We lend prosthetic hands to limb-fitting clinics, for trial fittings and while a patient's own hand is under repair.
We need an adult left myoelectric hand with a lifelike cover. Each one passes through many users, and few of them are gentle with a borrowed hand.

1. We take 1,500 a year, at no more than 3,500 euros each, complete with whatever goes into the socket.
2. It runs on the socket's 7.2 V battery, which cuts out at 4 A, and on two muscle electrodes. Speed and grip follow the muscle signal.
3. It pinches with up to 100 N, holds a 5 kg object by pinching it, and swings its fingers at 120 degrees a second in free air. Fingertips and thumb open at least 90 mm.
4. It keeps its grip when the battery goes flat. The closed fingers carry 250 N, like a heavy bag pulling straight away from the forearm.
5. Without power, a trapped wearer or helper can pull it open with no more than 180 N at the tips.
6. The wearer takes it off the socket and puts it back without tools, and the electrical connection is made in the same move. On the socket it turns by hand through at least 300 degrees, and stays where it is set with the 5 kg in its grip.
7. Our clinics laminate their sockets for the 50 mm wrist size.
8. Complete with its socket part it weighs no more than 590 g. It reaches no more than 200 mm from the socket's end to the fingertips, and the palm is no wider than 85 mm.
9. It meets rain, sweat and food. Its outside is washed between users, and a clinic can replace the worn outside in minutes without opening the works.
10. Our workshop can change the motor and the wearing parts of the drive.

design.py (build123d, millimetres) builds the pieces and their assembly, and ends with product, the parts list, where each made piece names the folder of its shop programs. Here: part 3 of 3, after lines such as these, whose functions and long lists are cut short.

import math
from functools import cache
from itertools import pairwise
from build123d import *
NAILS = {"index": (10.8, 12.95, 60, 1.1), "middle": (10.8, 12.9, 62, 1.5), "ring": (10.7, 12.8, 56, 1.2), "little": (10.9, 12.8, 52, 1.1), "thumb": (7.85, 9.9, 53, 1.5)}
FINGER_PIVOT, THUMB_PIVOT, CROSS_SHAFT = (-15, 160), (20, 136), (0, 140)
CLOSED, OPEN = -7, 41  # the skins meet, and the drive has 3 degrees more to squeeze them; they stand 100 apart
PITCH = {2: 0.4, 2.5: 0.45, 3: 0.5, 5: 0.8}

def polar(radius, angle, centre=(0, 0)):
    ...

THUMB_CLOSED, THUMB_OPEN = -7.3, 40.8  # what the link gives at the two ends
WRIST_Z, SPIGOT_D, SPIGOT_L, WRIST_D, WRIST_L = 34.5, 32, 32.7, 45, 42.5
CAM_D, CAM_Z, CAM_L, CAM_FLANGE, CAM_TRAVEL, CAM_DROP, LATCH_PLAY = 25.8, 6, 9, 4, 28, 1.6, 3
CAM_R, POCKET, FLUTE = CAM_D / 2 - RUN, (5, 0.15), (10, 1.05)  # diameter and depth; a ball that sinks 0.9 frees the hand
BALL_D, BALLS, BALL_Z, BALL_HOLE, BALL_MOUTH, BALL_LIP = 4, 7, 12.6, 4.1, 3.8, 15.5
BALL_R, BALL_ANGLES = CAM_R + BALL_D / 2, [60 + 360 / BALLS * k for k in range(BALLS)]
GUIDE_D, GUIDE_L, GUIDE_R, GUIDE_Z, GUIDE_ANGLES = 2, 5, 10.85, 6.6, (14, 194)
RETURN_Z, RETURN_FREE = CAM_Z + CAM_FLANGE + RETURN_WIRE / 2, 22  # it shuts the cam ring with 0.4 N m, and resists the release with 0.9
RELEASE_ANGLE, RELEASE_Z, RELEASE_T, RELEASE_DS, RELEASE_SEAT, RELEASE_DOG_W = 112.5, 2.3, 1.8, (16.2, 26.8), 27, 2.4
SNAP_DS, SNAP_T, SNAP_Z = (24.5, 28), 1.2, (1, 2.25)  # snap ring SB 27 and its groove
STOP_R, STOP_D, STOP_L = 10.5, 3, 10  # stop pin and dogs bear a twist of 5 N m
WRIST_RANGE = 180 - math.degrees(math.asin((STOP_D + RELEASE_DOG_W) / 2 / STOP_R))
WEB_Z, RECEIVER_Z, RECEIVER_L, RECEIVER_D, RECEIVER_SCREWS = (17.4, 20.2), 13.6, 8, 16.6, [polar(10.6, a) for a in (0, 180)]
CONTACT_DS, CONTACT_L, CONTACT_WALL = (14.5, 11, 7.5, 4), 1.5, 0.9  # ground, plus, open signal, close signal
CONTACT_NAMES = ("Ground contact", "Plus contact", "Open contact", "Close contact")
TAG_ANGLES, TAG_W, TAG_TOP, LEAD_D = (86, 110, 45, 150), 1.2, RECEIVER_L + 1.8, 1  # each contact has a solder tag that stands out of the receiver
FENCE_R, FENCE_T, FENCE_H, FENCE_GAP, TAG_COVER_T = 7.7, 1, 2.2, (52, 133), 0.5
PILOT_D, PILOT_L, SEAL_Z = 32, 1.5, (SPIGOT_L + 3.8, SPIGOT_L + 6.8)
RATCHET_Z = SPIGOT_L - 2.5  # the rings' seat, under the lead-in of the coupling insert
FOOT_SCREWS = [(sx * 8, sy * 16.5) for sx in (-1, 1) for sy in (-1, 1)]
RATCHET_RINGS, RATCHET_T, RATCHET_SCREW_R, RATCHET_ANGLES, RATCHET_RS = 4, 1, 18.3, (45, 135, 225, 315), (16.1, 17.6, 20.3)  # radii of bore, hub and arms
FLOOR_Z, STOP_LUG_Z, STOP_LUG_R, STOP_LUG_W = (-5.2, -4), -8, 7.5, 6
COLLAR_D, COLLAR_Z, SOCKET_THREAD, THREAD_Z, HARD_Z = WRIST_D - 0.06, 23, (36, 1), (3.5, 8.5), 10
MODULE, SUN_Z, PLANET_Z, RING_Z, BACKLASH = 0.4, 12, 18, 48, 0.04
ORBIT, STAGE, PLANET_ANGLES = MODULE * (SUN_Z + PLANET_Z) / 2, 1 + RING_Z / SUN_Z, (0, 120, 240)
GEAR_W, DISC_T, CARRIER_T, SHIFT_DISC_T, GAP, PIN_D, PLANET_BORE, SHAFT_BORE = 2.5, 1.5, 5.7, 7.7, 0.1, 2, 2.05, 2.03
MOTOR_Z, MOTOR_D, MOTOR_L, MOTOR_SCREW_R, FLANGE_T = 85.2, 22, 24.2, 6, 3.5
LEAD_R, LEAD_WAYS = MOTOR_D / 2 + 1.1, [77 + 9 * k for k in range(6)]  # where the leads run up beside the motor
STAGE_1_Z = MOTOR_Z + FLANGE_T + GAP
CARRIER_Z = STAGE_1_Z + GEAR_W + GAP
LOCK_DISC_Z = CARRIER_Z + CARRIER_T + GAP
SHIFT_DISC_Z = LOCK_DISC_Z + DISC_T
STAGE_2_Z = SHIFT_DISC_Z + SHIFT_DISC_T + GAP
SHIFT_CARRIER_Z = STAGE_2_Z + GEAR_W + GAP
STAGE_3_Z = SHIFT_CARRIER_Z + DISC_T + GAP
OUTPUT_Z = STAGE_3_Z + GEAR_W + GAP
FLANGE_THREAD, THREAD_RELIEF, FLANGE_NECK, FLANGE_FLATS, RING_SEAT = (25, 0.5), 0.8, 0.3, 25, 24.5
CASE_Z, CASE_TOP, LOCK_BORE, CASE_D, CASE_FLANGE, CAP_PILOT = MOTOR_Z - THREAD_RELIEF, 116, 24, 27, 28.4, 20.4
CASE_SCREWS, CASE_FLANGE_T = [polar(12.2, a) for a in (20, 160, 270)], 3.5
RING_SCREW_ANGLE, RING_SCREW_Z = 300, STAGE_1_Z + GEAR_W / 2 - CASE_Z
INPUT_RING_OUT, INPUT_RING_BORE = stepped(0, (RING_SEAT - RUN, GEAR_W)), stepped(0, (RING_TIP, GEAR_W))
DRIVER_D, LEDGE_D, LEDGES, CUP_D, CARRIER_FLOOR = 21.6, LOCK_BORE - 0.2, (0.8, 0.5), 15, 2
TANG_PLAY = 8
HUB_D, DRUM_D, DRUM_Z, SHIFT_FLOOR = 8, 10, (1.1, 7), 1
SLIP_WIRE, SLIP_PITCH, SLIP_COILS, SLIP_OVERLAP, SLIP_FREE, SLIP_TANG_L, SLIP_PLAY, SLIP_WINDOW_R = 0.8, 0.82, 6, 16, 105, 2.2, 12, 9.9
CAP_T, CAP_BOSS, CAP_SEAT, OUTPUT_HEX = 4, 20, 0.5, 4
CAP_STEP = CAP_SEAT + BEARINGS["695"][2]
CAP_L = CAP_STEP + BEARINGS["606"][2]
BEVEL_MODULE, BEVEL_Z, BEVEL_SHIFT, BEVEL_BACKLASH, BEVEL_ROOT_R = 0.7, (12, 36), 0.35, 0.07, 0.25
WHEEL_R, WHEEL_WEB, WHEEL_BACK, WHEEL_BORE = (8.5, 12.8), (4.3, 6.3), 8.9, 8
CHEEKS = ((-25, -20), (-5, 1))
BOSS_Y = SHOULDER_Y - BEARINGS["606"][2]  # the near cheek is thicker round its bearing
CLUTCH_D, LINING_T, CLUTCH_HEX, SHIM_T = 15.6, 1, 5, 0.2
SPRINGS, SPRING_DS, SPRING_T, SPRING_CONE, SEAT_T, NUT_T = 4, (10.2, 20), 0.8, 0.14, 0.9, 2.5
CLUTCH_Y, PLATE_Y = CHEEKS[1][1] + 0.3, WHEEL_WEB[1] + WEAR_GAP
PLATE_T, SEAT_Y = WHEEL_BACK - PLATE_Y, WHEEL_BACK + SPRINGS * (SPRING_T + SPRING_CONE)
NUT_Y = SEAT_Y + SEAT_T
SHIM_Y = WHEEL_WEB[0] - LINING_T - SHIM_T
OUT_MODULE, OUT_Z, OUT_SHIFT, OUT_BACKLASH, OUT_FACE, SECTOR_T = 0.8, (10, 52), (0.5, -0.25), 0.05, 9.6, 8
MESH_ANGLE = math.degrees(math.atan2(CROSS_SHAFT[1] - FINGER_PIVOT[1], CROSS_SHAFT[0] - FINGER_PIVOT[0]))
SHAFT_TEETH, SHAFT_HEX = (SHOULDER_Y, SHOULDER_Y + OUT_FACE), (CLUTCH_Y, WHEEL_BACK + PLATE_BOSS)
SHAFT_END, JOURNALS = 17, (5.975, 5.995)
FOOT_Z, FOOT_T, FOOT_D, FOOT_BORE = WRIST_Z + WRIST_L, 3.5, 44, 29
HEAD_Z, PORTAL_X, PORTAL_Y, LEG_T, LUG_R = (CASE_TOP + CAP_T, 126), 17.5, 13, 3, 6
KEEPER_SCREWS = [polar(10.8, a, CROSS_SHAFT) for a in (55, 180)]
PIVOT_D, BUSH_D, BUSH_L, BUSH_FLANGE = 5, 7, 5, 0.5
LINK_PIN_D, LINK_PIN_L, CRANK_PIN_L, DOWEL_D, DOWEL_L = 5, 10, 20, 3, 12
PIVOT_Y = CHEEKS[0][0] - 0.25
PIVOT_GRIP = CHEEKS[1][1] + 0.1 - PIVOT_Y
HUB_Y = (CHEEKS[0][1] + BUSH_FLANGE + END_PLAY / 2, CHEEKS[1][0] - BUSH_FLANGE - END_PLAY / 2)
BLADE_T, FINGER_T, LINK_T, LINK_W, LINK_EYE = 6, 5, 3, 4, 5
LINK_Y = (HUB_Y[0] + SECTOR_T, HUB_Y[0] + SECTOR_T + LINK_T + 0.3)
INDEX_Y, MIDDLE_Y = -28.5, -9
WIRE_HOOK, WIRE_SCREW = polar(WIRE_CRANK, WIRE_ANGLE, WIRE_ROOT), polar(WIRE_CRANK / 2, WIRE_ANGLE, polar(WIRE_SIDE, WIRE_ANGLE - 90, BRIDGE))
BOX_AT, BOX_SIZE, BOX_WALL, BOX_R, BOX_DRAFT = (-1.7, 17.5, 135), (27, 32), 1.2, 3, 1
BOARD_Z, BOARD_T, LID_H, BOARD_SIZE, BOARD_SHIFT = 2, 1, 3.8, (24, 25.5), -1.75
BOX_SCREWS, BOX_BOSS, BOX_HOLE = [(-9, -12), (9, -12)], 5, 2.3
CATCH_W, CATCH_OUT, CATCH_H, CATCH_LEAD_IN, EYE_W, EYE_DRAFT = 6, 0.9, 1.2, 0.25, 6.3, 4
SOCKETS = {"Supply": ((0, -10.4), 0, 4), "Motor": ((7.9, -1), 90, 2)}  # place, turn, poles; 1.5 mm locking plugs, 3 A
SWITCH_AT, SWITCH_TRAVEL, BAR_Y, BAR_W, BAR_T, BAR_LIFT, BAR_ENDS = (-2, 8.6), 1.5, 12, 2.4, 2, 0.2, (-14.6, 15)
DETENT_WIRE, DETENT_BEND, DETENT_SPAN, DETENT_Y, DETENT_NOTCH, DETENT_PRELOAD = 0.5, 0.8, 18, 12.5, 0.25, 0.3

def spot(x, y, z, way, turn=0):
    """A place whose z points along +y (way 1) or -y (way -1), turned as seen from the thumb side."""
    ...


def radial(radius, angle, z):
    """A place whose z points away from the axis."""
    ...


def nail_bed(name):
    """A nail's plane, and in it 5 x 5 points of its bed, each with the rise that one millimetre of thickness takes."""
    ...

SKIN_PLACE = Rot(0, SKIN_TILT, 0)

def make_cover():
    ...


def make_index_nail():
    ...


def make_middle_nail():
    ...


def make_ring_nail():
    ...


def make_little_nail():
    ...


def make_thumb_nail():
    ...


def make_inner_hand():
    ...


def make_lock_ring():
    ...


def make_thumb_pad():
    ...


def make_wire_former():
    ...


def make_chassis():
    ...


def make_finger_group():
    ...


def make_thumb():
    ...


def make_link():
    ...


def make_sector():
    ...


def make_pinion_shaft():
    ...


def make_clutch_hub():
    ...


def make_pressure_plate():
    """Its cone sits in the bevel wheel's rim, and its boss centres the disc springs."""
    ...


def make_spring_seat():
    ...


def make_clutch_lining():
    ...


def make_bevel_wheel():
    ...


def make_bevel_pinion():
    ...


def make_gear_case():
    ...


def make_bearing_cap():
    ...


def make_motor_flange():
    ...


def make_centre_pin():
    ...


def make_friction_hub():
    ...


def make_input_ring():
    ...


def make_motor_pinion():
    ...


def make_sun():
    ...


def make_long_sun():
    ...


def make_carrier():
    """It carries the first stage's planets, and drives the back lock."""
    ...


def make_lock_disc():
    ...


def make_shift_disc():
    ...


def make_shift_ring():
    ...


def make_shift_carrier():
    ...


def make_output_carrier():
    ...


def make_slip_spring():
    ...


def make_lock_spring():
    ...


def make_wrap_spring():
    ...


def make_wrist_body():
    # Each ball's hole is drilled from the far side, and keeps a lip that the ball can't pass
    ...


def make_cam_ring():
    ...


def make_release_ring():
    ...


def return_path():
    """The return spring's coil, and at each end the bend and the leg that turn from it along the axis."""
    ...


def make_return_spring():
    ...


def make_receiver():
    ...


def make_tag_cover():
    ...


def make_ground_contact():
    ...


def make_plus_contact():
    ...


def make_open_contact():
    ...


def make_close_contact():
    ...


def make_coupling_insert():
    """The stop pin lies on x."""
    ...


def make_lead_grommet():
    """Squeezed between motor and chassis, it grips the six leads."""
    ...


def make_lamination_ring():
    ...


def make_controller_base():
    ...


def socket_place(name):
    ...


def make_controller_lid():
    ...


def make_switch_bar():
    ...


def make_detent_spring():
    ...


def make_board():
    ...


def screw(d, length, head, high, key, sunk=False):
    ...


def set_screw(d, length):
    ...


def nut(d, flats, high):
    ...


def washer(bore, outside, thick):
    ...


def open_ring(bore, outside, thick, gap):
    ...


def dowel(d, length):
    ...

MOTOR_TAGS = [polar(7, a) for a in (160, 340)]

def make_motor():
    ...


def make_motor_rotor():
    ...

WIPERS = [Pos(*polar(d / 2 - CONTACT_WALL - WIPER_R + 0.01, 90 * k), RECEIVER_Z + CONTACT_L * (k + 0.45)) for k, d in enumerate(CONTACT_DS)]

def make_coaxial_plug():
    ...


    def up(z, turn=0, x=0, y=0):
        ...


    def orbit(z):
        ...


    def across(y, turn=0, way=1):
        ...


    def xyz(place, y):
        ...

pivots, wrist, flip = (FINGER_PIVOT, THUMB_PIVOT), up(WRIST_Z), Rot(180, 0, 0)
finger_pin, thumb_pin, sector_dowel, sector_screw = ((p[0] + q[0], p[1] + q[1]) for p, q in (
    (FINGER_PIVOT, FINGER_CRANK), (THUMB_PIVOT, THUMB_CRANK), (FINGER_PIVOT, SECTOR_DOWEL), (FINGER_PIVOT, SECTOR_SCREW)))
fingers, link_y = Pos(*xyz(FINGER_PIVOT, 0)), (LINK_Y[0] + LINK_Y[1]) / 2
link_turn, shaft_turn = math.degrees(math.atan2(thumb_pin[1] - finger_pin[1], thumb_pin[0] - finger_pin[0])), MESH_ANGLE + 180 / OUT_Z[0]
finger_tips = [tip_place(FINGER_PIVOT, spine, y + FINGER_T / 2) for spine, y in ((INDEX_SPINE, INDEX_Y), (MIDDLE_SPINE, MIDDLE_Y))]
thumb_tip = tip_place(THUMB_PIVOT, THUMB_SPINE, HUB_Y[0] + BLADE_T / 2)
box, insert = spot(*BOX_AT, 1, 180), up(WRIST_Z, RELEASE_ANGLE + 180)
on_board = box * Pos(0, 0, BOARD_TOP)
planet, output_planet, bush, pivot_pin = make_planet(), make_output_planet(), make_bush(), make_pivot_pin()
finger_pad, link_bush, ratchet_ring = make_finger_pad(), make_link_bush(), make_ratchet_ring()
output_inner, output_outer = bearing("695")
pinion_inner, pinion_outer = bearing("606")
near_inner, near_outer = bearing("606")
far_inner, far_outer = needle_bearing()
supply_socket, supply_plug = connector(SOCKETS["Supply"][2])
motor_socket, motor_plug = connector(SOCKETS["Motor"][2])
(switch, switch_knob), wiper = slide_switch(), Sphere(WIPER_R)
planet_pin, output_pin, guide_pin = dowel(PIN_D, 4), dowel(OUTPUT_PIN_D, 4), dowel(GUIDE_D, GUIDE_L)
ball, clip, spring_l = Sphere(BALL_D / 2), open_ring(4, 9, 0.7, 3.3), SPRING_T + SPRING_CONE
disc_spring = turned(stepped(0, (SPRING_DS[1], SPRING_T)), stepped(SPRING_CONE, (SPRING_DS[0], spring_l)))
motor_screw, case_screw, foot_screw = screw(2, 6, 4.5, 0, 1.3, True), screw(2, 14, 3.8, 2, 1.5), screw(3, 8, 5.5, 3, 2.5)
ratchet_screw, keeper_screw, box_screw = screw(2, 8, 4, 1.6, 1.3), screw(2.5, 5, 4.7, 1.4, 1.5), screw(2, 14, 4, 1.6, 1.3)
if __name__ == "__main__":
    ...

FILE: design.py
    receiver_screw, keeper_washer = screw(2, 4, 4, 1.6, 1.3), washer(2.7, 6, 0.5)

    assembly = Compound(children=[
        SKIN_PLACE * make_cover(),  # Cover-1
        nail_bed("index")[0].location * make_index_nail(),  # Index nail-1
        nail_bed("middle")[0].location * make_middle_nail(),  # Middle nail-1
        nail_bed("ring")[0].location * make_ring_nail(),  # Ring nail-1
        nail_bed("little")[0].location * make_little_nail(),  # Little nail-1
        nail_bed("thumb")[0].location * make_thumb_nail(),  # Thumb nail-1
        SKIN_PLACE * make_inner_hand(),  # Inner hand-1
        wrist * make_lock_ring(),  # Lock ring-1
        make_chassis(),  # Chassis-1
        fingers * make_finger_group(),  # Finger group-1
        Pos(*xyz(THUMB_PIVOT, 0)) * make_thumb(),  # Thumb-1
        *[place * finger_pad for place in finger_tips],  # Finger pad
        thumb_tip * make_thumb_pad(),  # Thumb pad-1
        fingers * make_wire_former(),  # Wire former-1
        fingers * spot(*xyz(WIRE_SCREW, MIDDLE_Y + FINGER_T), 1) * washer(2.7, 8, 0.8),  # Wire washer-1
        fingers * spot(*xyz(WIRE_SCREW, MIDDLE_Y + FINGER_T + 0.8), 1) * screw(2.5, 5, 4.7, 1.4, 1.5),  # Wire screw-1
        spot(*xyz(FINGER_PIVOT, LINK_Y[0]), -1, MESH_ANGLE) * make_sector(),  # Sector-1
        spot(*xyz(sector_screw, HUB_Y[0] + 0.09), -1) * screw(3, 12, 6.7, 0, 2, True),  # Sector screw-1
        spot(*xyz(finger_pin, link_y + LINK_T / 2), -1, link_turn) * make_link(),  # Link-1
        *[spot(*xyz(place, link_y - LINK_T / 2), 1) * link_bush for place in (finger_pin, thumb_pin)],  # Link bush
        spot(*xyz(finger_pin, HUB_Y[1]), -1) * dowel(LINK_PIN_D, CRANK_PIN_L),  # Crank pin-1
        spot(*xyz(thumb_pin, HUB_Y[1]), -1) * dowel(LINK_PIN_D, LINK_PIN_L),  # Link pin-1
        spot(*xyz(sector_dowel, HUB_Y[1]), -1) * dowel(DOWEL_D, DOWEL_L),  # Sector dowel-1
        *[spot(*xyz(place, y), way) * bush for place in pivots for y, way in ((CHEEKS[0][1], -1), (CHEEKS[1][0], 1))],  # Bush
        *[spot(*xyz(place, PIVOT_Y), 1) * pivot_pin for place in pivots],  # Pivot pin
        *[spot(*xyz(place, PIVOT_Y + PIVOT_GRIP + 0.03), 1, -90) * clip for place in pivots],  # Pivot clip
        across(0, shaft_turn) * make_pinion_shaft(),  # Pinion shaft-1
        across(BOSS_Y - 0.02, 90, -1) * open_ring(5, 11, 0.7, 4.1),  # Shaft clip-1
        across(BOSS_Y) * near_inner,  # Near bearing inner-1
        across(BOSS_Y) * near_outer,  # Near bearing outer-1
        across(CHEEKS[1][0]) * far_inner,  # Far bearing inner-1
        across(CHEEKS[1][0]) * far_outer,  # Far bearing outer-1
        *[spot(*xyz(place, BOSS_Y), -1) * keeper_washer for place in KEEPER_SCREWS],  # Keeper washer
        *[spot(*xyz(place, BOSS_Y - 0.5), -1) * keeper_screw for place in KEEPER_SCREWS],  # Keeper screw
        across(SHIM_Y) * washer(WHEEL_BORE, 14, SHIM_T),  # Shim-1
        across(0, shaft_turn) * make_clutch_hub(),  # Clutch hub-1
        across(WHEEL_WEB[0] - LINING_T) * make_clutch_lining(),  # Clutch lining-1
        across(0, 180 / BEVEL_Z[1], -1) * make_bevel_wheel(),  # Bevel wheel-1
        across(PLATE_Y, shaft_turn) * make_pressure_plate(),  # Pressure plate-1
        *[across(WHEEL_BACK + (k + 1 - k % 2) * spring_l, 0, 2 * (k % 2) - 1) * disc_spring for k in range(SPRINGS)],  # Disc spring
        across(SEAT_Y) * make_spring_seat(),  # Spring seat-1
        across(NUT_Y) * nut(5, 8, NUT_T),  # Clutch nut-1
        up(CROSS_SHAFT[1]) * make_bevel_pinion(),  # Bevel pinion-1
        up(CASE_TOP) * make_bearing_cap(),  # Bearing cap-1
        up(CASE_TOP + CAP_SEAT) * output_inner,  # Output bearing inner-1
        up(CASE_TOP + CAP_SEAT) * output_outer,  # Output bearing outer-1
        up(CASE_TOP + CAP_STEP) * pinion_inner,  # Pinion bearing inner-1
        up(CASE_TOP + CAP_STEP) * pinion_outer,  # Pinion bearing outer-1
        up(CASE_Z) * make_gear_case(),  # Gear case-1
        *[Pos(x, y, HEAD_Z[1]) * case_screw for x, y in CASE_SCREWS],  # Case screw
        up(OUTPUT_Z) * make_output_carrier(),  # Output carrier-1
        up(SHIFT_CARRIER_Z) * make_shift_carrier(),  # Shift carrier-1
        up(SHIFT_CARRIER_Z) * make_sun(),  # Sun-1
        up(STAGE_2_Z) * make_shift_ring(),  # Shift ring-1
        up(SHIFT_DISC_Z, 2 * TANG_PLAY) * make_shift_disc(),  # Shift disc-1
        up(SHIFT_DISC_Z + LEDGES[0], TANG_PLAY) * make_wrap_spring(),  # Wrap spring-1
        up(SHIFT_DISC_Z) * make_friction_hub(),  # Friction hub-1
        up(SHIFT_DISC_Z + DRUM_Z[0] + GAP / 2, 2 * TANG_PLAY + SLIP_PLAY) * make_slip_spring(),  # Slip spring-1
        up(LOCK_DISC_Z) * make_long_sun(),  # Long sun-1
        up(LOCK_DISC_Z, -2 * TANG_PLAY) * make_lock_disc(),  # Lock disc-1
        up(CARRIER_Z) * make_carrier(),  # Carrier-1
        up(CARRIER_Z + LEDGES[0], -TANG_PLAY) * make_lock_spring(),  # Lock spring-1
        up(STAGE_1_Z) * make_input_ring(),  # Input ring-1
        radial(INPUT_RING_OUT[0][0] / 2 + 2, RING_SCREW_ANGLE, CASE_Z + RING_SCREW_Z) * set_screw(2, 2),  # Ring screw-1
        *[place * planet for z in (STAGE_1_Z, STAGE_2_Z) for place in orbit(z)],  # Planet
        *[place * planet_pin for z in (STAGE_1_Z, STAGE_2_Z) for place in orbit(z + GAP)],  # Planet pin
        *[place * output_planet for place in orbit(STAGE_3_Z)],  # Output planet
        *[place * output_pin for place in orbit(STAGE_3_Z + GAP)],  # Output pin
        up(CARRIER_Z + GAP) * make_centre_pin(),  # Centre pin-1
        up(STAGE_1_Z) * make_motor_pinion(),  # Motor pinion-1
        up(MOTOR_Z) * make_motor_flange(),  # Motor flange-1
        *[up(MOTOR_Z + FLANGE_T - 0.1, 0, *polar(MOTOR_SCREW_R, a)) * motor_screw for a in PLANET_ANGLES],  # Motor screw
        up(MOTOR_Z) * make_motor(),  # Motor-1
        up(MOTOR_Z) * make_motor_rotor(),  # Motor rotor-1
        up(FOOT_Z - PILOT_L) * make_lead_grommet(),  # Lead grommet-1
        wrist * make_wrist_body(),  # Wrist body-1
        *[Pos(x, y, FOOT_Z + FOOT_T) * foot_screw for x, y in FOOT_SCREWS],  # Foot screw
        *[wrist * up(RATCHET_Z - (k + 1 - k % 2) * RATCHET_T) * Rot(0, 180 * (k % 2), 0) * ratchet_ring for k in range(RATCHET_RINGS)],  # Ratchet ring
        *[wrist * up(RATCHET_Z - RATCHET_RINGS * RATCHET_T, 0, *polar(RATCHET_SCREW_R, a)) * flip * ratchet_screw for a in RATCHET_ANGLES],  # Ratchet screw
        *[wrist * up(BALL_Z, 0, *polar(BALL_R, a)) * ball for a in BALL_ANGLES],  # Ball
        wrist * up(CAM_Z) * make_cam_ring(),  # Cam ring-1
        wrist * up(RELEASE_Z, RELEASE_ANGLE) * make_release_ring(),  # Release ring-1
        wrist * up(SNAP_Z[1] - SNAP_T, RELEASE_ANGLE + 90) * open_ring(*SNAP_DS, SNAP_T, 4.5),  # Snap ring-1
        *[wrist * radial(GUIDE_R, a, GUIDE_Z) * guide_pin for a in GUIDE_ANGLES],  # Guide pin
        wrist * up(RETURN_Z) * make_return_spring(),  # Return spring-1
        wrist * up(CAM_Z + CAM_L) * washer(22, 25.4, WEB_Z[0] - CAM_Z - CAM_L),  # Latch spring-1
        wrist * up(RECEIVER_Z) * make_receiver(),  # Receiver-1
        wrist * up(RECEIVER_Z + RECEIVER_L + FENCE_H) * make_tag_cover(),  # Tag cover-1
        *[wrist * Pos(x, y, RECEIVER_Z + RECEIVER_L) * receiver_screw for x, y in RECEIVER_SCREWS],  # Receiver screw
        wrist * up(RECEIVER_Z, TAG_ANGLES[0]) * make_ground_contact(),  # Ground contact-1
        wrist * up(RECEIVER_Z + CONTACT_L, TAG_ANGLES[1]) * make_plus_contact(),  # Plus contact-1
        wrist * up(RECEIVER_Z + 2 * CONTACT_L, TAG_ANGLES[2]) * make_open_contact(),  # Open contact-1
        wrist * up(RECEIVER_Z + 3 * CONTACT_L, TAG_ANGLES[3]) * make_close_contact(),  # Close contact-1
        wrist * make_lamination_ring(),  # Lamination ring-1
        insert * make_coupling_insert(),  # Coupling insert-1
        insert * Pos(STOP_R, 0, STOP_LUG_Z) * dowel(STOP_D, STOP_L),  # Stop pin-1
        wrist * make_coaxial_plug(),  # Coaxial plug-1
        *[wrist * place * wiper for place in WIPERS],  # Plug wiper
        insert * up(FLOOR_Z[0] - 3, 30) * nut(10, 12, 3),  # Plug nut-1
        box * make_controller_base(),  # Controller base-1
        box * Pos(0, 0, BOARD_Z) * make_board(),  # Board-1
        on_board * make_controller_lid(),  # Controller lid-1
        *[on_board * Pos(u, v, LID_H) * box_screw for u, v in BOX_SCREWS],  # Controller screw
        on_board * Pos(*SWITCH_AT) * switch,  # Switch-1
        on_board * Pos(*SWITCH_AT) * switch_knob,  # Switch knob-1
        on_board * Pos(0, BAR_Y, BAR_LIFT) * make_switch_bar(),  # Switch bar-1
        box * Pos(0, DETENT_Y, BOX_WALL) * make_detent_spring(),  # Detent spring-1
        box * socket_place("Supply") * supply_socket,  # Supply socket-1
        box * socket_place("Supply") * supply_plug,  # Supply plug-1
        box * socket_place("Motor") * motor_socket,  # Motor socket-1
        box * socket_place("Motor") * motor_plug,  # Motor plug-1
    ])

    def each(name, *numbers):
        return [f"{name}-{n}" for n in numbers]

    def made(material, finish, *names, **more):
        return {name: {"folder": name.lower().replace(" ", "_"), "material": material, "finish": finish, **more} for name in names}

    def bought(what, *names, **more):
        return {name: {"bought": what, **more} for name in names}

    def put(copies, way, travel, **more):
        return {"put": [copies] if isinstance(copies, str) else copies, "from": list(way), "travel": travel, **more}

    def group(name, first, *steps):
        return {"group": name, "steps": [{"put": [first] if isinstance(first, str) else first}, *steps]}

    def hinge(name, on, moves, at, axis, **more):
        return {"name": name, "type": "hinge", "on": on, "moves": moves, "at": list(at), "axis": list(axis), **more}

    def thread(male, d, pitch, z0, z1, x=0, y=0):
        return {"male": male, "d": d, "pitch": pitch, "from": [x, y, z0], "to": [x, y, z1]}

    ABOVE, BELOW, NEAR, FAR = (0, 0, 1), (0, 0, -1), (0, -1, 0), (0, 1, 0)
    SKIN, FRAME, GEAR_STEEL, CASE_STEEL = "#d9a488 rubber", "aluminium 7075-T6", "alloy steel 42CrMo4", "case-hardening steel 16MnCr5"
    nails = {name: f"{name.title()} nail-1" for name in NAILS}
    contacts, balls = [f"{name}-1" for name in CONTACT_NAMES], each("Ball", *range(1, BALLS + 1))
    ratchet, disc_springs = each("Ratchet ring", *range(1, RATCHET_RINGS + 1)), each("Disc spring", *range(1, SPRINGS + 1))
    ratchet_screws = each("Ratchet screw", *range(1, len(RATCHET_ANGLES) + 1))
    return_tips = [list(leg @ 1 + (0, 0, WRIST_Z + RETURN_Z)) for _, leg in return_path()[1]]
    geared = {**{n: f"Planet-{n}" for n in (1, 2, 3)}, **{6 + n: f"Output planet-{n}" for n in (1, 2, 3)}}  # the planets that roll in the fast gear
    plug_parts = ["Coaxial plug-1", *each("Plug wiper", 1, 2, 3, 4)]
    inward = {name: [*polar(-FLUTE[1], a), 0] for name, a in zip(balls, BALL_ANGLES)}
    lift = (*polar(-1, MESH_ANGLE)[:1], 0, polar(-1, MESH_ANGLE)[1])

    tips = {"fingers": finger_tips[1], "thumb": thumb_tip}
    rooms = {"Cover": ([[-160, -45, 111], [-105, 45, 220]], [[-96, -45, 134], [-40, 45, 220]]),
             "Inner hand": ([[-160, -45, 104], [-97, 45, 220]], [[-97, -45, 112], [-40, 4, 220]])}
    limbs = [{"name": f"{soft.lower()} {digit}", "of": f"{soft}-1", "box": room, "at": xyz(pivot, link_y), "axis": list(axis), "range": span, "with": carried * (soft == "Cover")}
             for soft, (finger_room, thumb_room) in rooms.items() for digit, room, pivot, axis, span, carried in (
                 ("fingers", finger_room, FINGER_PIVOT, NEAR, [CLOSED, OPEN], [copy for name, copy in nails.items() if name != "thumb"]),
                 ("thumb", thumb_room, THUMB_PIVOT, FAR, [THUMB_CLOSED, THUMB_OPEN], [nails["thumb"]]))]

    def lead(k, name, pole, finish):
        """From its tag in the wrist or on the motor, up beside the motor, through the grommet and out of the portal, to its pole of a plug."""
        poles, plug, under = SOCKETS[name][2], box * socket_place(name), MOTOR_Z - MOTOR_L - 1
        mouth, before = (tuple((plug * Pos(1.5 * (pole - (poles + 1) / 2), y, 1)).position) for y in (-5.5, -6.5))
        angle = LEAD_WAYS[pole - 1 + 4 * (name == "Motor")]
        rise = [((*polar(r, angle), z), ABOVE) for r, z in ((LEAD_R, under + 3.5), (LEAD_R, FOOT_Z + 2), (16.5, MOTOR_Z + 3))]
        if name == "Supply":
            tag = (*polar(CONTACT_DS[k] / 2 - 0.15, TAG_ANGLES[k]), WRIST_Z + RECEIVER_Z + TAG_TOP - 1.2)
            way = [(tag, (*polar(1, (TAG_ANGLES[k] + angle) / 2), 0)), ((*polar(9.2, (TAG_ANGLES[k] + 3 * angle) / 4), tag[2]), (*polar(1, angle), 0.3)), *rise]
        else:
            way = [((*MOTOR_TAGS[k], under), (*polar(1, (angle, 250)[k]), 0)), *[((*polar(9, a), under), (*polar(1, a - 90), 0)) for a in (250, 170) * k], *rise,
                   ((mouth[0] + 4 - 1.2 * pole, 17, HEAD_Z[0] - 8), ABOVE), ((mouth[0] - 0.8 - 1.1 * pole, mouth[1] - 0.5, mouth[2] - 5), ABOVE)]
        return {"d": LEAD_D, "finish": finish, "through": [["hand", list(p), list(d)] for p, d in (*way, (mouth, [b - a for a, b in zip(before, mouth)]))]}

    product = {
        "name": "Myoelectric hand with silicone cover",
        "yearly": 1500,
        "pieces": {
            **made("silicone", SKIN, "Cover"),
            **made("silicone", "#cf9f9d plastic", *[f"{name.title()} nail" for name in NAILS]),
            **made("TPE", "#dcb094 rubber", "Inner hand"),
            **made("rubber NBR", "#e8dcc8 rubber", "Finger pad", "Thumb pad"),
            **made("rubber NBR", "black rubber", "Lead grommet"),
            **made("acetal (POM)", "#e6cdb5 plastic", "Lock ring"),
            **made("PBT-GF30", "#2e8b45 plastic", "Receiver"),
            **made("PET", "white plastic", "Tag cover"),
            **made("ABS", "black plastic", "Controller base", "Controller lid"),
            **made("ABS", "grey plastic", "Switch bar"),
            **made("FR4", "green", "Board"),
            **made(FRAME, "aluminium", "Chassis", "Finger group", "Thumb", "Wrist body", "Carrier", "Shift disc"),
            **made("stainless steel 420", "stainless steel", "Coupling insert", threads=[thread(True, *SOCKET_THREAD, *THREAD_Z)]),
            **made("aluminium 6061-T6", "aluminium", "Lamination ring", threads=[thread(False, *SOCKET_THREAD, THREAD_Z[0], THREAD_Z[1] + 0.5)]),
            **made("aluminium 6061-T6", "aluminium", "Bearing cap"),
            **made("aluminium 6061-T6", "aluminium", "Motor flange", threads=[thread(True, *FLANGE_THREAD, FLANGE_NECK, FLANGE_T)]),
            **made(CASE_STEEL, "blackened steel", "Pinion shaft", threads=[thread(True, 5, PITCH[5], SHAFT_HEX[1] + 1.2, SHAFT_END)]),
            **made(CASE_STEEL, "blackened steel", "Sector"),
            **made(CASE_STEEL, "steel", "Sun", "Output planet"),
            **made(GEAR_STEEL, "blackened steel", "Gear case", threads=[thread(False, *FLANGE_THREAD, 0, FLANGE_T)]),
            **made(GEAR_STEEL, "blackened steel", "Link", "Input ring", "Shift ring", "Shift carrier", "Lock disc", "Output carrier"),
            **made(GEAR_STEEL, "steel", "Bevel pinion", "Bevel wheel", "Long sun", "Motor pinion", "Clutch hub", "Friction hub"),
            **made("stainless steel 420", "stainless steel", "Pivot pin", "Cam ring", "Release ring"),
            **made("stainless steel 303", "stainless steel", "Spring seat"),
            **made("stainless spring steel 301", "stainless steel", "Wire former", "Return spring"),
            **made("stainless spring steel 301", "stainless steel", "Ratchet ring", "Wrap spring", "Lock spring", "Slip spring", "Detent spring", flexible=True),
            **made("phosphor bronze", "bronze", "Bush", "Link bush", "Planet", "Centre pin", "Clutch lining", "Pressure plate"),
            **made("phosphor bronze", "gold", *CONTACT_NAMES),
            **bought("DC motor 2224, ironless, 6 V 4.5 W", "Motor", finish="steel", material="steel", grams=36,
                     threads=[thread(False, 2, PITCH[2], 0, -3.5, *polar(MOTOR_SCREW_R, a)) for a in PLANET_ANGLES]),
            **bought("DC motor 2224, ironless, 6 V 4.5 W", "Motor rotor", finish="copper", material="copper", grams=10),
            **bought("BEARING 695", "Output bearing inner", "Output bearing outer"),
            **bought("BEARING 606", "Pinion bearing inner", "Pinion bearing outer", "Near bearing inner", "Near bearing outer", finish="steel", material="bearing steel 100Cr6"),
            **bought("needle bearing HK0606", "Far bearing inner", "Far bearing outer", finish="steel", material="bearing steel 100Cr6"),
            **bought("disc spring DIN 2093 B 20 x 10.2 x 0.8, pressed from 1.35 to 0.94", "Disc spring", finish="blackened steel", material="spring steel", grams=1.5),
            **bought("wave spring 25.4 x 22, three turns, 7 free, 45 N at 2.4", "Latch spring", finish="stainless steel", material="spring steel", grams=1.2),
            **bought("snap ring for bores SB 27, 1.2 x 1.75", "Snap ring", finish="stainless steel", material="spring steel", flexible=True),
            **bought("shim DIN 988 8 x 14, 0.1 to 0.3 thick", "Shim", finish="steel", material="spring steel"),
            **bought("washer ISO 7093, 2.7 x 8 x 0.8", "Wire washer", finish="stainless steel", material="stainless steel 304"),
            **{name: {"bought": f"hardened dowel ISO 8734 {size}", "finish": "steel", "material": "bearing steel 100Cr6"}
               for name, size in {"Crank pin": "5 x 20", "Link pin": "5 x 10", "Sector dowel": "3 x 12", "Planet pin": "2 x 4", "Output pin": "3 x 4", "Guide pin": "2 x 5",
                                  "Stop pin": "3 x 10"}.items()},
            **bought("coaxial plug, four poles, 3 A", "Coaxial plug", finish="black plastic", material="PBT-GF30", grams=6, threads=[thread(True, 10, 0.75, FLOOR_Z[0] - 5, FLOOR_Z[1])]),
            **bought("coaxial plug, four poles, 3 A", "Plug wiper", finish="gold", material="phosphor bronze"),
            **bought("panel nut M10 x 0.75, 12 across flats, 3 thick", "Plug nut", finish="stainless steel", material="stainless steel 304", threads=[thread(False, 10, 0.75, 0, 3)]),
            **bought("slide switch PCM12, 12 V 0.3 A", "Switch", "Switch knob", finish="black plastic", material="PA6"),
            **bought("locking connector 1.5 mm, 4 poles, 3 A", "Supply socket", "Supply plug", finish="black plastic", material="PA6", grams=0.2),
            **bought("locking connector 1.5 mm, 2 poles, 3 A", "Motor socket", "Motor plug", finish="black plastic", material="PA6", grams=0.1),
            **{name: {"bought": what} for name, what in {
                "Wire screw": "ISO7380 M2.5x5", "Sector screw": "ISO10642 M3x12", "Pivot clip": "DIN6799 4", "Shaft clip": "DIN6799 5", "Keeper washer": "ISO7089 M2.5",
                "Keeper screw": "ISO7380 M2.5x5", "Clutch nut": "ISO4035 M5", "Case screw": "ISO4762 M2x14", "Ring screw": "ISO4026 M2x2",
                "Motor screw": "ISO10642 M2x6", "Foot screw": "ISO4762 M3x8", "Ratchet screw": "ISO7045 M2x8", "Ball": "BALL 4",
                "Receiver screw": "ISO7045 M2x4", "Controller screw": "ISO7045 M2x14"}.items()},
        },
        "bodies": {
            "socket": ["Lamination ring-1", "Coupling insert-1", "Stop pin-1", *plug_parts, "Plug nut-1"],
            "hand": ["Chassis-1", "Cover-1", *nails.values(), "Inner hand-1", "Lock ring-1", *each("Bush", 1, 2, 3, 4),
                     "Near bearing outer-1", "Far bearing outer-1", *each("Keeper washer", 1, 2), *each("Keeper screw", 1, 2), "Bearing cap-1", "Output bearing outer-1",
                     "Pinion bearing outer-1", "Gear case-1", *each("Case screw", 1, 2, 3), "Input ring-1", "Ring screw-1", "Motor flange-1", *each("Motor screw", 1, 2, 3), "Motor-1",
                     "Wrist body-1", *each("Foot screw", 1, 2, 3, 4), "Lead grommet-1", *ratchet, *ratchet_screws, *balls, *each("Guide pin", 1, 2),
                     "Latch spring-1", "Snap ring-1", "Receiver-1", "Tag cover-1", *contacts, *each("Receiver screw", 1, 2),
                     "Controller base-1", "Board-1", "Controller lid-1", *each("Controller screw", 1, 2),
                     "Switch-1", "Detent spring-1", "Supply socket-1", "Supply plug-1", "Motor socket-1", "Motor plug-1"],
            "fingers": ["Finger group-1", *each("Finger pad", 1, 2), "Wire former-1", "Wire washer-1", "Wire screw-1", "Sector-1", "Sector screw-1", "Sector dowel-1", "Crank pin-1",
                        "Pivot pin-1", "Pivot clip-1"],
            "thumb": ["Thumb-1", "Thumb pad-1", "Link pin-1", "Pivot pin-2", "Pivot clip-2"],
            "link": ["Link-1", *each("Link bush", 1, 2)],
            # Under overload the bevel wheel slips between its lining and the cone
            "cross shaft": ["Pinion shaft-1", "Shaft clip-1", "Near bearing inner-1", "Far bearing inner-1", "Clutch hub-1", "Shim-1", "Clutch lining-1", "Bevel wheel-1",
                            "Pressure plate-1", *disc_springs, "Spring seat-1", "Clutch nut-1"],
            "output": ["Bevel pinion-1", "Output bearing inner-1", "Pinion bearing inner-1", "Output carrier-1", *each("Output pin", 1, 2, 3), "Centre pin-1"],
            # The fast gear, with the play of all tangs taken up.
            # In the strong gear the shift ring and its disc stand, and the shift carrier turns at a fifth of the back lock's speed
            "carrier": ["Carrier-1", *each("Planet pin", *range(1, 7)), "Lock spring-1", "Lock disc-1", "Long sun-1", "Friction hub-1", "Slip spring-1",
                        "Shift disc-1", "Wrap spring-1", "Shift ring-1", *each("Planet", 4, 5, 6), "Shift carrier-1", "Sun-1"],
            "rotor": ["Motor rotor-1", "Motor pinion-1"],
            **{f"planet {n}": [copy] for n, copy in geared.items()},
            "cam ring": ["Cam ring-1", "Release ring-1"],
            "switch bar": ["Switch bar-1", "Switch knob-1"],
        },
        # Every screw in metal, both nuts, and the threads of motor flange and coupling insert are set with a thread locker that tools undo
        "joins": [
            *[[copy, "Cover-1", "glue"] for copy in nails.values()],
            # The inner hand's rim is stretched into the wrist's groove and squeezed there by the lock ring; the cover is stretched over both
            ["Lock ring-1", "Inner hand-1", "press"], ["Inner hand-1", "Wrist body-1", "press"],
            *[[copy, "Finger group-1", "press"] for copy in (*each("Finger pad", 1, 2), "Crank pin-1", "Sector dowel-1", "Pivot pin-1")],
            *[[copy, "Thumb-1", "press"] for copy in ("Thumb pad-1", "Link pin-1", "Pivot pin-2")],
            *[[copy, "Link-1", "press"] for copy in each("Link bush", 1, 2)],
            *[[copy, "Chassis-1", "press"] for copy in (*each("Bush", 1, 2, 3, 4), "Near bearing outer-1", "Far bearing outer-1")],
            *[[copy, "Bearing cap-1", "press"] for copy in ("Output bearing outer-1", "Pinion bearing outer-1")],
            ["Output carrier-1", "Bevel pinion-1", "press"],
            *[[f"Planet pin-{3 * k + n}", disc, "press"] for k, disc in enumerate(("Carrier-1", "Shift carrier-1")) for n in (1, 2, 3)],
            *[[copy, "Output carrier-1", "press"] for copy in each("Output pin", 1, 2, 3)],
            ["Long sun-1", "Lock disc-1", "press"], ["Long sun-1", "Friction hub-1", "press"], ["Sun-1", "Shift carrier-1", "press"],
            ["Near bearing inner-1", "Pinion shaft-1", "glue"], ["Motor pinion-1", "Motor rotor-1", "glue"],
            *[[copy, "Wrist body-1", "press"] for copy in each("Guide pin", 1, 2)],
            ["Stop pin-1", "Coupling insert-1", "press"], ["Tag cover-1", "Receiver-1", "glue"],
            ["Lead grommet-1", "Chassis-1", "press"],
            *[[copy, "Receiver-1", "press"] for copy in contacts],
            *[[copy, "Board-1", "solder"] for copy in ("Switch-1", "Supply socket-1", "Motor socket-1")],
        ],

        "joints": [
            hinge("wrist", "socket", "hand", (0, 0, WRIST_Z + SPIGOT_L), ABOVE, range=[-WRIST_RANGE, WRIST_RANGE], holds_by=["Ratchet ring-1", "Coupling insert-1"]),
            hinge("grip", "hand", "fingers", xyz(FINGER_PIVOT, link_y), NEAR, range=[CLOSED, OPEN]),
            hinge("thumb", "hand", "thumb", xyz(THUMB_PIVOT, link_y), FAR, range=[THUMB_CLOSED, THUMB_OPEN]),
            hinge("link", "fingers", "link", xyz(finger_pin, link_y), NEAR),
            hinge("cross shaft", "hand", "cross shaft", xyz(CROSS_SHAFT, link_y), NEAR),
            hinge("output", "hand", "output", (0, 0, CASE_TOP + CAP_L / 2), ABOVE),
            hinge("carrier", "hand", "carrier", (0, 0, CARRIER_Z), ABOVE),
            hinge("rotor", "hand", "rotor", (0, 0, MOTOR_Z), ABOVE),
            *[hinge(f"planet {first + k}", on, f"planet {first + k}", (*polar(ORBIT, a), z + GEAR_W / 2), ABOVE)
              for first, on, z in ((1, "carrier", STAGE_1_Z), (7, "output", STAGE_3_Z)) for k, a in enumerate(PLANET_ANGLES)],
            # Turned on past the lower end of its range, the wrist drives the cam ring against the return spring; the latch's lift comes only as the hand leaves
            hinge("release", "hand", "cam ring", (0, 0, WRIST_Z + BALL_Z), ABOVE, range=[0, CAM_TRAVEL]),
            {"name": "switch off", "type": "slide", "on": "hand", "moves": "switch bar", "at": list((on_board * Pos(0, BAR_Y, 1)).position), "axis": [-1, 0, 0],
             "range": [0, SWITCH_TRAVEL], "holds_by": ["Detent spring-1", "Switch bar-1"]},
        ],
        "stops": [
            {"joint": "grip", "at": OPEN, "between": ["Crank pin-1", "Chassis-1"]},
            *[{"joint": "wrist", "at": way * WRIST_RANGE, "between": ["Release ring-1", "Stop pin-1"]} for way in (-1, 1)],
            *[{"joint": "release", "at": at, "between": ["Cam ring-1", "Guide pin-1"]} for at in (0, CAM_TRAVEL)],
            *[{"joint": "switch off", "at": at, "between": ["Switch bar-1", "Controller lid-1"]} for at in (0, SWITCH_TRAVEL)],
        ],
        "springs": [{"copy": "Return spring-1", "from": ["cam ring", return_tips[0]], "to": ["hand", return_tips[1]]}],
        "limbs": limbs,
        "loops": [
            {"between": ["link", "thumb"], "at": xyz(thumb_pin, link_y), "axis": list(FAR)},
            # No pins: a pad lies in its sleeve of the inner hand and takes it along sideways, and the cover with it
            *[{"between": [f"inner hand {digit}", digit], "type": "slot", "at": list(tip.position), "axis": list(FAR), "along": list(Plane(tip).z_dir)} for digit, tip in tips.items()],
            *[{"between": [f"cover {digit}", f"inner hand {digit}"], "type": "ball", "at": list(tip.position)} for digit, tip in tips.items()],
        ],
        "couples": [
            {"follows": "cross shaft", "drive": "grip", "ratio": -OUT_Z[1] / OUT_Z[0], "between": ["Pinion shaft-1", "Sector-1"]},
            {"follows": "output", "drive": "cross shaft", "ratio": -BEVEL_Z[1] / BEVEL_Z[0], "between": ["Bevel pinion-1", "Bevel wheel-1"]},
            {"follows": "carrier", "drive": "output", "ratio": STAGE, "between": ["Sun-1", "Output planet-1"], "planet": True},
            {"follows": "rotor", "drive": "carrier", "ratio": STAGE, "between": ["Motor pinion-1", "Planet-1"], "planet": True},
            *[{"follows": f"planet {first + k}", "drive": on, "ratio": -RING_Z / PLANET_Z, "between": [geared[first + k], ring], "planet": True}
              for first, on, ring in ((1, "carrier", "Input ring-1"), (7, "output", "Gear case-1")) for k in range(3)],
        ],
        # The ratchet's arms and the detent spring give in their notches; the two skins fold at the thumb's root
        "bends": [*[[ring, "Coupling insert-1"] for ring in ratchet], ["Detent spring-1", "Switch bar-1"],
                  ["Cover-1", "Inner hand-1"], ["Cover-1", "Thumb-1"], ["Inner hand-1", "Thumb-1"]],
        # 390:1 gives 120 degrees a second; 1950:1 gives 14 N m at 2.8 A, which is 100 N between thumb and fingers.
        # Rated takes 2 A, which the motor bears for a third of the time; the brake is the back lock, which holds without current
        "drives": [{"joint": "grip", "by": ["Motor-1", "Motor rotor-1"], "rated": 7, "peak": 14, "speed": 120, "brake": True}],
        "tools": [{"on": "Finger pad-2", "at": list(finger_tips[1].position), "payload_kg": 5}],
        # Rail VBAT: 6 to 8.4 V, from the socket's protected battery by the coaxial plug, the two large contacts, the red and black lead and a resettable fuse that holds 1.1 A.
        # Rail VSW: VBAT behind a high-side MOSFET, which the slide switch works; switched off, bridge and controller are dead.
        # Rail 5V: 8 mA, from VSW through the regulator.
        # Motor: 1.94 ohm, on a bridge of four MOSFETs with dead time, by J2 and the two motor leads; a shunt and comparator chop its current at about 2.8 A, which sets the grip force.
        # Each hand's limit is trimmed to 100 N on a pinch gauge and stored in the controller; opening, the limit is 2 A.
        # Electrodes: the open and close signal, by the two small contacts and the white and yellow lead to dividers at the controller's analogue inputs; an open lead reads as rest.
        # The back lock needs no current; there is no encoder and no stop button.
        "cables": [
            *[lead(k, "Supply", pole, f"{colour} rubber") for k, (pole, colour) in enumerate(((2, "black"), (3, "red"), (1, "white"), (4, "yellow")))],
            *[lead(k, "Motor", k + 1, f"{colour} rubber") for k, colour in enumerate(("red", "blue"))],
        ],
        # Free, the wrap springs slip over their ledges; they are wound down on a cone as they enter the gear case.
        # They are checked in a ring gauge of the bore's size. The slip spring is unwound by its tangs as it goes onto the drum.
        # The hand is coupled with its cam ring latched open
        "order": [
            group("motor", ["Motor-1", "Motor rotor-1"], put("Motor flange-1", ABOVE, 15), put(each("Motor screw", 1, 2, 3), ABOVE, 10), put("Motor pinion-1", ABOVE, 12)),
            group("first stage", "Carrier-1", put(each("Planet pin", 1, 2, 3), BELOW, 6), put(each("Planet", 1, 2, 3), BELOW, 6), put("Lock spring-1", ABOVE, 8)),
            group("shift disc", "Shift disc-1", put("Wrap spring-1", ABOVE, 10)),
            group("shift clutch", "Long sun-1", *[put(copy, BELOW, 12) for copy in ("Friction hub-1", "Slip spring-1", "@shift disc", "Lock disc-1")]),
            group("shift stage", "Shift carrier-1", put("Sun-1", ABOVE, 6), put(each("Planet pin", 4, 5, 6), BELOW, 6), put(each("Planet", 4, 5, 6), BELOW, 6)),
            group("third stage", "Output carrier-1", put(each("Output pin", 1, 2, 3), BELOW, 6), put(each("Output planet", 1, 2, 3), BELOW, 6)),
            group("drive", "Bearing cap-1", *[put([f"{name} bearing inner-1", f"{name} bearing outer-1"], ABOVE, 12) for name in ("Output", "Pinion")],
                  put("Bevel pinion-1", ABOVE, 15), put("@third stage", BELOW, 10), put("Centre pin-1", BELOW, 28), put("Gear case-1", BELOW, 28),
                  *[put(copy, BELOW, 30) for copy in ("@shift stage", "Shift ring-1", "@shift clutch", "@first stage", "Input ring-1")],
                  put("Ring screw-1", (*polar(1, RING_SCREW_ANGLE), 0), 5), put("@motor", BELOW, 15)),
            group("receiver", "Receiver-1", *[put(copy, BELOW, 14) for copy in contacts[::-1]], put("Tag cover-1", ABOVE, 5)),
            group("wrist", "Wrist body-1", *[put(ring, BELOW, 34) for ring in ratchet], put(ratchet_screws, BELOW, 40),
                  *[put(name, (*polar(-1, a), 0), 36) for name, a in zip(balls, BALL_ANGLES)],
                  put("Latch spring-1", BELOW, 20), put("Return spring-1", BELOW, 24), put("Cam ring-1", BELOW, 18),
                  *[put(f"Guide pin-{n}", (*polar(1, a), 0), 14) for n, a in enumerate(GUIDE_ANGLES, 1)], put("Release ring-1", BELOW, 10), put("Snap ring-1", BELOW, 8),
                  put("@receiver", ABOVE, 32), put(each("Receiver screw", 1, 2), ABOVE, 28)),
            group("link", "Link-1", put(each("Link bush", 1, 2), NEAR, 5)),
            group("digits", "Finger group-1", put("@link", NEAR, 25), put("Sector dowel-1", NEAR, 25), put("Sector-1", NEAR, 20), put("Sector screw-1", NEAR, 25),
                  put("Thumb-1", (1, 0, 0), 20), put("Link pin-1", FAR, 14)),
            group("board", "Board-1", put(["Switch-1", "Switch knob-1"], FAR, 5), put("Supply socket-1", FAR, 5), put("Motor socket-1", FAR, 5)),
            group("lid", "Controller lid-1", put("Switch bar-1", NEAR, 5)),
            group("cover", "Cover-1", *[put(copy, tuple(nail_bed(name)[0].z_dir), 5) for name, copy in nails.items()]),
            group("socket", "Coupling insert-1", put("Stop pin-1", BELOW, 12), put(plug_parts, ABOVE, 46), put("Plug nut-1", BELOW, 8), put("Lamination ring-1", BELOW, 46)),
            {"put": ["Chassis-1"]},
            *[{"put": [f"Bush-{n}"], "path": [[0, (BUSH_L + 1) * way, 0], [0, 0, 45]]} for n, way in zip((1, 2, 3, 4), (1, -1, 1, -1))],
            put("@drive", BELOW, 60), put(each("Case screw", 1, 2, 3), ABOVE, 55),
            put("Lead grommet-1", BELOW, 22), put("@wrist", BELOW, 20), put(each("Foot screw", 1, 2, 3, 4), ABOVE, 100),
            put(["Far bearing inner-1", "Far bearing outer-1"], FAR, 30), put("Pinion shaft-1", NEAR, 47),
            put(["Near bearing inner-1", "Near bearing outer-1"], NEAR, 10), put("Shaft clip-1", BELOW, 10),
            put(each("Keeper washer", 1, 2), NEAR, 5), put(each("Keeper screw", 1, 2), NEAR, 8),
            *[put(copy, FAR, 25) for copy in ("Clutch hub-1", "Shim-1", "Clutch lining-1", "Bevel wheel-1", "Pressure plate-1", *disc_springs, "Spring seat-1", "Clutch nut-1")],
            put("@digits", lift, 70), put(each("Pivot pin", 1, 2), NEAR, 32), put("Crank pin-1", NEAR, 25), put(each("Pivot clip", 1, 2), ABOVE, 12),
            *[put(copy, FAR, 10) for copy in ("Controller base-1", "@board", "Detent spring-1")],
            {"put": ["@lid"], "path": [[0, 0, CATCH_OUT - GAP / 2], [0, 10, 0]]}, put(each("Controller screw", 1, 2), FAR, 20),
            put("Supply plug-1", BELOW, 9), put("Motor plug-1", (-1, 0, 0), 9),
            put("Wire former-1", FAR, 20), *[{"put": [copy], "path": [[0, 6, 0], [-25, 0, 0]]} for copy in ("Wire washer-1", "Wire screw-1")],
            *[put(copy, tuple(Plane(place).z_dir), 15) for copy, place in zip((*each("Finger pad", 1, 2), "Thumb pad-1"), (*finger_tips, thumb_tip))],
            put("Inner hand-1", ABOVE, 170), put("Lock ring-1", BELOW, 42), put("@cover", ABOVE, 235),
            put("@socket", BELOW, 85, aside=inward),
        ],
        "show": [{"move": {"grip": 22}, "seconds": 1.2}, {"move": {"grip": CLOSED}, "seconds": 1.2}, {"move": {"wrist": 60}, "seconds": 1},
                 {"move": {"grip": 20}, "seconds": 0.8}, {"move": {"grip": CLOSED}, "seconds": 0.8}, {"move": {"wrist": 0, "grip": 0}, "seconds": 1}],
        "carries": [{"on": ["Finger group-1"], "newtons": 250, "way": [0, 0, 1]}],
        "stands": False, "mounted": ["Lamination ring-1"], "part_of": "forearm prosthesis",
        "spec": {"grams": 590, "volts": 7.2},
    }
